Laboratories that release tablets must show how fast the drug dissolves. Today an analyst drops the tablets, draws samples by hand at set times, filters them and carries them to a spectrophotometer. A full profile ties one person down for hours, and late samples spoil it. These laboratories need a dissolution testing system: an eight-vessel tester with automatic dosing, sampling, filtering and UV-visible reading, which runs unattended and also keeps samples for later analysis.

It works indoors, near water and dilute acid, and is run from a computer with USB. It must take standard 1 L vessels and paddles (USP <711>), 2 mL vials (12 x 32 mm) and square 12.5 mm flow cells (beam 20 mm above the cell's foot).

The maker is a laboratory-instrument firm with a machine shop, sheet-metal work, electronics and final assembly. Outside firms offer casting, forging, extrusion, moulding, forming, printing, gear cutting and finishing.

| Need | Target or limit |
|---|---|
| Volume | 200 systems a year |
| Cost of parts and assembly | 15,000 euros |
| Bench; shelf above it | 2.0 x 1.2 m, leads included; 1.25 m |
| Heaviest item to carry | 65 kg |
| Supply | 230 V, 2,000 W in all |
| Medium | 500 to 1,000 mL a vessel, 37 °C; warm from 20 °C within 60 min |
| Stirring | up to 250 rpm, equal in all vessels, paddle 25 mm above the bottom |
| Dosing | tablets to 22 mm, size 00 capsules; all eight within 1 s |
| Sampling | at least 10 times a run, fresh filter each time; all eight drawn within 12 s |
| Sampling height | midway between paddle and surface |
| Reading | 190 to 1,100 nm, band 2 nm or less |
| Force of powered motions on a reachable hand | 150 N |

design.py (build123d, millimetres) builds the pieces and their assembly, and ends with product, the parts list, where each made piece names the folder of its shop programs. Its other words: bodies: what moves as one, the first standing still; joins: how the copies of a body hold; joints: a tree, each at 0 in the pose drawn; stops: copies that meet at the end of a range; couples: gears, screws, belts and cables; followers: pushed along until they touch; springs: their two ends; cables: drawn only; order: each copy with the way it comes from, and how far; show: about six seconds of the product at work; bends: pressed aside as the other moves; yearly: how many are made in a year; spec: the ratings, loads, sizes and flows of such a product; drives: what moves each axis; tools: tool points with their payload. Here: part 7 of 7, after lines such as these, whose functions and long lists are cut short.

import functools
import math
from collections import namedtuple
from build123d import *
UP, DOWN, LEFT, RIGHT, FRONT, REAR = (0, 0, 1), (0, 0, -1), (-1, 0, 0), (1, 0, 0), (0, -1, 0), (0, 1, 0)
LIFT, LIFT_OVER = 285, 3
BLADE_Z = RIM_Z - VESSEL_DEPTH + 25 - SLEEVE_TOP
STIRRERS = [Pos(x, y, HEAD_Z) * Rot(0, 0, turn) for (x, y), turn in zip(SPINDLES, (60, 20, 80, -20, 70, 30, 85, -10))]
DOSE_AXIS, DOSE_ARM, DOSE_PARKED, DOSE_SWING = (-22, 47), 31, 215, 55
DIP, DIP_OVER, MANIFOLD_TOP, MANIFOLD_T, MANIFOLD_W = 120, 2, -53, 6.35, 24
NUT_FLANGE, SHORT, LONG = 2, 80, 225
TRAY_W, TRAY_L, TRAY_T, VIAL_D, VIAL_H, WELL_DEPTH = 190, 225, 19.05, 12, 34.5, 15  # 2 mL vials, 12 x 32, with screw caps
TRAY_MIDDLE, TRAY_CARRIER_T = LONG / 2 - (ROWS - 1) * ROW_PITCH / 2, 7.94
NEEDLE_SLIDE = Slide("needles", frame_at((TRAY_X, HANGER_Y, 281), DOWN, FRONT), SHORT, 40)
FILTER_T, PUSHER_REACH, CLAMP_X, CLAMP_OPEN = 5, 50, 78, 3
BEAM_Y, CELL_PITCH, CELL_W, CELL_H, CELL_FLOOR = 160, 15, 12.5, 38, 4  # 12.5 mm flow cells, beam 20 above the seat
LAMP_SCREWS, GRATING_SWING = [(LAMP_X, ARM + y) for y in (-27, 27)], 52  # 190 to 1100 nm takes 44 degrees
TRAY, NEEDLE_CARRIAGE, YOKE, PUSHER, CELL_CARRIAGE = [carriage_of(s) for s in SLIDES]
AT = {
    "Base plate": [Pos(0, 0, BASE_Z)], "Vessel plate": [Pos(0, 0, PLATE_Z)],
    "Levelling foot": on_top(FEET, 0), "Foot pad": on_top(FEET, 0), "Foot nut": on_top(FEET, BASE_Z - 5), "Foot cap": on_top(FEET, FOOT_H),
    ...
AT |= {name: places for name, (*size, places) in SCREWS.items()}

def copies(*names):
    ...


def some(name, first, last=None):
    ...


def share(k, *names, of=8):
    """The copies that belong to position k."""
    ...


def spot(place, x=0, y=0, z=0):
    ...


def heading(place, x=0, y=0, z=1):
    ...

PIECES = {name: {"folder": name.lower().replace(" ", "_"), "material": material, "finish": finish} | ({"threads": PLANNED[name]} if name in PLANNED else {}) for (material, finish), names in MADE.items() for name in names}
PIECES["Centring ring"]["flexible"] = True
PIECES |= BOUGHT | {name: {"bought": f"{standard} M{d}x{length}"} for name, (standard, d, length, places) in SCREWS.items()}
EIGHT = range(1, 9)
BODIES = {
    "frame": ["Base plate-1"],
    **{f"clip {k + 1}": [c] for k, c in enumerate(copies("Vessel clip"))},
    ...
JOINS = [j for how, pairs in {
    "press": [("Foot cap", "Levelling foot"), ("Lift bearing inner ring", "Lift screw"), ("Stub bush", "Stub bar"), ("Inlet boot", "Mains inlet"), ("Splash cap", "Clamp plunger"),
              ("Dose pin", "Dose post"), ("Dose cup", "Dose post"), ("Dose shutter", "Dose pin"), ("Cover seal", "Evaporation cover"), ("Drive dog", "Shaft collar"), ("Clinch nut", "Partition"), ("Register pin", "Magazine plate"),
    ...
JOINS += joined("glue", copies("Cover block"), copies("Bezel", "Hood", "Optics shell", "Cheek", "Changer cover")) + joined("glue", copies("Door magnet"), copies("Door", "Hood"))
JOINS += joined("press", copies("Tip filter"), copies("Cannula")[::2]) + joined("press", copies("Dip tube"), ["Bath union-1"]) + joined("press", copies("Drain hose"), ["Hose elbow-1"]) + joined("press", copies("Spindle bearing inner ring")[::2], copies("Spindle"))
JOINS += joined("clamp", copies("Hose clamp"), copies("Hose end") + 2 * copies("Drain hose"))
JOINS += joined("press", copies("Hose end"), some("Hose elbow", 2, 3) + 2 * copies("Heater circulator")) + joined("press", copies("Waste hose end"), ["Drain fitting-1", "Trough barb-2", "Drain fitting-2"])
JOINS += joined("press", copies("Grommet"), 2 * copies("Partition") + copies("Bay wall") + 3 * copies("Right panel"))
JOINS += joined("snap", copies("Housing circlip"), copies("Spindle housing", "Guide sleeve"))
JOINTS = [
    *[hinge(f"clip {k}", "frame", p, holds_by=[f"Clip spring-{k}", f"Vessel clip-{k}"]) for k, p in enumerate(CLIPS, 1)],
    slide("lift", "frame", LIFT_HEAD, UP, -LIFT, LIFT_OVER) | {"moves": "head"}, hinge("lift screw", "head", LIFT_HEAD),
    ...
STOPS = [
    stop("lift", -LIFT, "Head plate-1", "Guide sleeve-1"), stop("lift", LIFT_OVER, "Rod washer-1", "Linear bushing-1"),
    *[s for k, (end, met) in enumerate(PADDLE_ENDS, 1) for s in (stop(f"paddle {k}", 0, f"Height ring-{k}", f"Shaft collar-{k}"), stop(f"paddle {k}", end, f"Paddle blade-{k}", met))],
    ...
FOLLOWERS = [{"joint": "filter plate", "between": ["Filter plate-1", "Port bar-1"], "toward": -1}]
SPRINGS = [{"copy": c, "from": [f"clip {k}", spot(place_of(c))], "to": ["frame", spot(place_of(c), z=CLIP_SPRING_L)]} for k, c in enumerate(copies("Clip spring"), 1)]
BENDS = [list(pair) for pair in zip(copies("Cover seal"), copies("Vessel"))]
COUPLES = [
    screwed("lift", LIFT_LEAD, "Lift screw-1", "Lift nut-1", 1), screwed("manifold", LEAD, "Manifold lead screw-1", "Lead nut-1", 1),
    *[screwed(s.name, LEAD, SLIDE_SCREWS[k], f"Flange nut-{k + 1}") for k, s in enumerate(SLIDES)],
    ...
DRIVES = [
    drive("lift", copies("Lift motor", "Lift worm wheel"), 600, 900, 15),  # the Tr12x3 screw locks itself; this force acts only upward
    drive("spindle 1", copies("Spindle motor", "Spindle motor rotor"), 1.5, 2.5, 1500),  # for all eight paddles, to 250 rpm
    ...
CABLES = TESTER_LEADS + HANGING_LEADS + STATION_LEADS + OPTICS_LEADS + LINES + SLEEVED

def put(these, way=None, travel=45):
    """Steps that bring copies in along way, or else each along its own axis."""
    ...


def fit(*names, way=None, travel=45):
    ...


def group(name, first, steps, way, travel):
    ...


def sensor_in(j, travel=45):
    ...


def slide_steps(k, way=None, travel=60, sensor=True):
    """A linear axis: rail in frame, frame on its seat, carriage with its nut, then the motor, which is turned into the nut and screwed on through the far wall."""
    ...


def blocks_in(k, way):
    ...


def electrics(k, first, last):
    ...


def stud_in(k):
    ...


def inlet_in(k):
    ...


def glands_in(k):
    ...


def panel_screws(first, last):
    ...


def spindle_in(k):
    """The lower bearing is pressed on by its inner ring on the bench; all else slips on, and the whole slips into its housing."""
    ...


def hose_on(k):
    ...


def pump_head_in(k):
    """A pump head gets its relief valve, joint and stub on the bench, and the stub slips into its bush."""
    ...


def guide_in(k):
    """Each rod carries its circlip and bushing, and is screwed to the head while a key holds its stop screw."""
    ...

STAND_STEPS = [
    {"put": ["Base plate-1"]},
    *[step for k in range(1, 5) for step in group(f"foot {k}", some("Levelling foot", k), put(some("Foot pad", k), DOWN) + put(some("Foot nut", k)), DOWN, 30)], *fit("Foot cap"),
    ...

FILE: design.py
HEAD_STEPS = [
    *group("head", ["Head plate-1"], [
        *group("screen", ["Bulkhead-1"], fit("Tester screen", "Screen screw"), FRONT, 20), *panel_screws(1, 3), *group("bezel", ["Bezel-1"], blocks_in(1, REAR), FRONT, 40), *put(some("Block screw", 1, 4)),
        *fit("Spindle housing", way=DOWN, travel=85), *fit("Housing screw"), *[step for k in EIGHT for step in spindle_in(k)], *put(some("Housing circlip", 1, 8)),
        *fit("Distance ring", "Spindle circlip", travel=50), *fit("Spindle pulley"), *put(some("Pulley screw", 1, 8), travel=10), *fit("Shaft collar"), *fit("Collar screw", travel=10), *fit("Shaft brake", "Drive dog", travel=20),
        *group("lift", ["Lift block-1"], fit("Load washer", way=DOWN) + group("lift screw", ["Lift screw-1"], put(copies("Lift bearing inner ring", "Lift bearing outer ring"), UP, 70) + fit("Lift circlip", travel=70), DOWN, 90)
               + fit("Lift support ring", "Lift nut", "Lift tube", way=DOWN, travel=380)
               + fit("Lift guard", way=DOWN, travel=410) + fit("Lift steady", way=DOWN, travel=290) + fit("Guard screw", "Lead bush"), DOWN, 50),
        *fit("Lift block screw"), *put(copies("Lift motor", "Lift worm wheel"), UP), *fit("Lift motor screw", "Head home sensor", "Head sensor nut", "Manifold bush", "Bush circlip", travel=70),
        *put(copies("Dose solenoid", "Dose armature"), UP), *fit("Solenoid screw"), *glands_in(1), *fit("Idler post", "Idler post screw"),
        *group("manifold", ["Manifold-1"], fit("Cannula holder", way=DOWN) + fit("Holder screw") + fit("Cannula", "Thermistor probe", travel=160) + fit("Line union") + fit("Tip filter", way=DOWN)
               + fit("Guide foot", "Manifold rod", "Guide screw", "Push tube", "Push tube screw"), DOWN, 200),
        *fit("Manifold washer"), *put(some("Stop screw", 5, 6)), *fit("Stepper spacer"),
        *group("manifold drive", copies("Manifold stepper", "Manifold lead screw", "Lead nut"), fit("Stepper plate", way=DOWN, travel=150) + fit("Stepper screw"), UP, 150), *put(some("Spacer screw", 5, 6)),
        *fit("Motor spacer"), *group("spindle motor", copies("Spindle motor", "Spindle motor rotor"), fit("Motor plate", "Motor screw", "Motor pulley") + put(some("Pulley screw", 9)), UP, 80), *put(some("Spacer screw", 1, 4)),
        {"put": ["Belt-1"], "in_place": "wound"}, *put(copies("Idler hub", "Idler roller"), UP), *fit("Idler screw"),
        *electrics(1, 1, 6), *fit("Head supply screw"),
        *[step for k in EIGHT for step in group(f"dropper {k}", some("Dose post", k), put(some("Dose cup", k), DOWN) + put(some("Dose pin", k), DOWN, 75) + put(some("Dose shutter", k), DOWN, 10), DOWN, 20)], *fit("Dose screw", travel=8),
        *fit("Cover hanger", way=DOWN), *fit("Hanger screw"), *fit("Evaporation cover", "Cover seal", way=DOWN), *fit("Lid screw"),
        *group("back", ["Back panel-1"], inlet_in(1), REAR, 40), *panel_screws(4, 6),
        *[step for k in range(1, 5) for step in guide_in(k)], *fit("Rod screw"),
    ], UP, 120),
    *fit("Lift nut screw"), *fit("Head cover", way=UP, travel=180), *panel_screws(7, 12), *fit("Paddle shaft", travel=420), *fit("Height ring"), *fit("Height screw", travel=14),
    *[step for k in EIGHT for step in group(f"paddle {k}", some("Paddle stem", k), put(some("Paddle blade", k), DOWN), DOWN, 20)],
]
STATION_STEPS = group("station", ["Station floor-1"], [
    *fit("Station pillar"), *put(some("Pillar screw", 1, 5)), *put(some("Supply spacer", 1, 2)), *electrics(2, 7, 12), *fit("Station supply screw"),
    *slide_steps(1), *group("gutter", ["Gutter-1"], put(some("Trough barb", 2)) + hose_on(2), UP, 20), *fit("Gutter screw"),
    *group("tray carrier", ["Tray carrier-1"], put(some("Locating peg", 1, 2)) + group("trough", ["Rinse trough-1"], put(some("Trough barb", 1)), UP, 25) + fit("Trough screw"), UP, 20), *fit("Tray screw", "Vial tray", "Vial"),
    *group("partition", ["Partition-1"], fit("Clinch nut", travel=5), UP, 45),
    *put(some("Serrated washer", 13, 14), travel=12), *fit("Partition screw", travel=12), *put(some("Grommet", 1, 2) + copies("Wide grommet"), travel=6),
    *fit("Plinth", "Station foot", way=DOWN), *put(some("Foot screw", 1, 4)),
    *group("deck", ["Station deck-1"], [
        *fit("Needle hanger", way=DOWN), *put(some("Bracket screw", 1, 2)), *slide_steps(2, UP, 160), *group("needle bar", ["Needle bar-1"], fit("Needle", travel=55), DOWN, 70), *put(share(1, "Carriage screw", of=4)),
        *fit("Vial stripper", way=DOWN, travel=60), *fit("Stripper screw", "Deck bushing"),
        *slide_steps(3), *fit("Needle home sensor", "Needle sensor nut", way=UP), *group("drip tray", ["Drip tray-1"], fit("Leak sensor"), FRONT, 45), *put(some("Drain fitting", 1)), *put(some("Panel nut", 4), travel=25), *hose_on(1),
        *group("yoke", ["Pump yoke-1"], put(copies("Valve motor", "Valve motor rotor")) + fit("Valve motor screw", "Stub bar", "Stub bar screw", "Stub bush") + sensor_in(5), UP, 30),
        *put(share(2, "Carriage screw", of=4)),
        *[step for k in EIGHT for step in pump_head_in(k)], *fit("Barrel bracket", way=FRONT), *put(some("Bracket screw", 3, 6)), *fit("Pivot ring", "Pivot washer", way=FRONT, travel=10), *fit("Barrel screw"),
        *put(copies("Piston gear")[::2]), *put(copies("Piston gear")[1::2]), *fit("Valve gear", "Gear screw", "Flag screw", "Diverter valves", "Valve block screw", "Door switch", "Table spacer"), *put(some("Sensor nut", 6, 9)),
        *group("filter changer", ["Filter table-1"], put(copies("Clamp actuator", "Clamp plunger"), DOWN, 50) + fit("Actuator screw") + slide_steps(4, sensor=False) + fit("Clamp pan", travel=55) + sensor_in(3, 24)
               + fit("Filter pusher") + put(share(3, "Carriage screw", of=4)) + put(some("Drain fitting", 2)) + put(some("Panel nut", 5), travel=25) + hose_on(3) + fit("Splash cap")
               + group("port bar", ["Port bar-1"], put(share(1, "Port fitting", "Port seal", of=2)), UP, 20), UP, 50),
        *fit("Table screw", "Magazine spacer", "Front filter rail", "Rear filter rail", "Filter plate"),
        *group("magazine", ["Magazine plate-1"], fit("Register pin", "Magazine post", "Magazine screw", "Hood keeper", "Keeper screw") + put(share(2, "Port fitting", of=2)) + put(share(2, "Port seal", of=2), DOWN), UP, 20), *fit("Track screw"),
    ], UP, 150),
    *put(some("Pillar screw", 6, 10)),
    *group("hood", ["Hood-1"], blocks_in(2, DOWN) + put(some("Locating peg", 3, 6)) + put(["USB socket-1"], travel=18) + put(["Panel nut-1", "Door magnet-2"], travel=18)
           + fit("Bin insert", "Hatch insert", "Side hatch", "Hatch screw", travel=18)
           + group("pod", ["Screen pod-1"], put(["Station screen-1"], heading(AT["Station screen"][0], *DOWN), 30), heading(AT["Station screen"][0]), 40), UP, 370),
    *fit("Roof knob", travel=20), *fit("Filter stack", travel=220),
    *fit("Waste bin", "Bin screw", travel=15), {"group": "left panel", "steps": [{"put": ["Left panel-1"]}, *stud_in(4)]}, {"put": ["@left panel"], "path": [[0, -25, 0], [-45, 0, 0]]},
    *fit("Flange screw", travel=8), *fit("Power switch"), *fit("Side pane"),
    *group("right panel", ["Right panel-1"], inlet_in(2) + glands_in(2) + put(some("Grommet", 4, 6), travel=6), (1, 1, 0), 60), *fit("Skin screw", "Pane screw"),
    *group("door", ["Door-1"], fit("Door handle", "Handle screw") + put(["Door magnet-1"]) + put(copies("Hinge door leaf", "Hinge jamb leaf"), REAR) + put(some("Hinge screw", 1, 6)), FRONT, 40), *put(some("Hinge screw", 7, 10)),
], LEFT, 50)

OPTICS_STEPS = group("spectrophotometer", ["Optics pan-1"], [
    *fit("Optics foot", way=DOWN), *put(some("Foot screw", 5, 8)), *fit("Inlet plate"), *put(some("Bay screw", 8, 9)), *inlet_in(3), *put(["USB socket-2", "Link socket-1"]), *put(some("Panel nut", 2, 3)),
    *put(some("Supply spacer", 3, 4)), *electrics(3, 13, 18), *fit("Optics supply screw"),
    *group("bench", ["Optical bench-1"], put(copies("Grating stage", "Grating table")) + fit("Stage screw", "Grating holder", "Grating screw", "Mirror mount")
           + group("beam block", ["Beam block-1"], fit("Beam splitter", way=UP) + fit("Lens") + put(["Detector-2"]) + put(some("Detector screw", 3, 4)), UP, 50) + fit("Beam block screw")
           + group("slit plate", ["Slit plate-1"], fit("Slit") + fit("Wall seal", "Lamp seal", way=LEFT), UP, 50) + put(copies("Filter wheel case", "Filter wheel"), UP, 65) + fit("Flash lamp", way=LEFT, travel=20)
           + fit("Mount screw", "Cover spacer") + fit("Grating", "Concave mirror", travel=8) + fit("Monochromator cover", travel=70) + fit("Monochromator screw"), UP, 20), *fit("Bench screw"),
    *slide_steps(5), *fit("Cell carrier"), *put(share(4, "Carriage screw", of=4)), *fit("Cell rack"), *fit("Rack screw", travel=14), *fit("Flow cell", "Ball plunger"),
    *group("cheek", ["Bay wall-1"], put(["Grommet-3"]) + put(["Detector-1"]) + put(some("Detector screw", 1, 2)) + fit("Detector nut") + group("cheek shell", ["Cheek-1"], blocks_in(4, RIGHT) + fit("Cheek panel"), LEFT, 20) + put(some("Block screw", 5, 8)), UP, 20),
    *group("changer cover", ["Changer cover-1"], blocks_in(5, REAR) + put(["Bay front-1"], REAR) + put(some("Block screw", 9, 12)), FRONT, 60),
    *put(some("Bay screw", 1, 5), travel=150), *fit("Bay post"), *put(some("Bay post screw", 1, 2)), *fit("Bay lid", travel=20), *put(some("Bay screw", 6, 7), travel=180), *put(some("Bay post screw", 3, 4)),
    *group("shell", ["Optics shell-1"], blocks_in(3, DOWN) + fit("Front trim", "Power button", "Button nut", travel=18), UP, 180), *fit("Shell screw"),
    *fit("Canopy post"), *put(some("Canopy screw", 1, 4)), *fit("Canopy", travel=50), *put(some("Canopy screw", 5, 8)),
], RIGHT, 50)

product = {
    "name": "Dissolution testing system: eight-vessel tester, sampling station and spectrophotometer",
    "yearly": 200,
    "pieces": PIECES, "bodies": BODIES, "joins": JOINS, "joints": JOINTS, "stops": STOPS, "couples": COUPLES, "followers": FOLLOWERS, "springs": SPRINGS, "bends": BENDS, "drives": DRIVES, "cables": CABLES,
    "tools": [{"on": "Paddle blade-1", "at": spot(STIRRERS[0], z=BLADE_Z), "payload_kg": 0.1}, {"on": "Vial tray-1", "at": spot(TRAY, z=TRAY_CARRIER_T + TRAY_T), "payload_kg": 0.5}],
    "order": STAND_STEPS + HEAD_STEPS + STATION_STEPS + OPTICS_STEPS,
    "show": [
        {"move": {"lift": -LIFT, "filter clamp": -CLAMP_OPEN, "filter pusher": -SHORT, "tray": -LONG}, "seconds": 1.4},
        {"move": {f"dose {k}": DOSE_SWING for k in EIGHT}, "seconds": 0.4},
        {"move": {"spindle 1": -540, "manifold": -DIP, "filter pusher": 0} | {f"dose {k}": 0 for k in EIGHT}, "seconds": 1.1},
        {"move": {"spindle 1": -1080, "pump": -SHORT, "filter clamp": 0}, "seconds": 1},
        {"move": {"spindle 1": -1440, "needles": SHORT - NEEDLE_SLIDE.at, "piston 1": 180}, "seconds": 0.7},
        {"move": {"spindle 1": -1980, "pump": 0, "cell changer": -7 * CELL_PITCH, "grating": GRATING_SWING, "order filter": -180}, "seconds": 1},
        {"move": {"spindle 1": -2340, "needles": 0, "manifold": 0}, "seconds": 0.7},
        {"move": {"lift": 0, "tray": 0}, "seconds": 1.4},
    ],
    "spec": {"grams": 102000, "volts": 230, "watts": 1500, "hot": {"Heater circulator-1": 55}},  # the grams are too low: tester about 65 kg, station 36, spectrophotometer with its cell changer 14, so about 115 in all
}
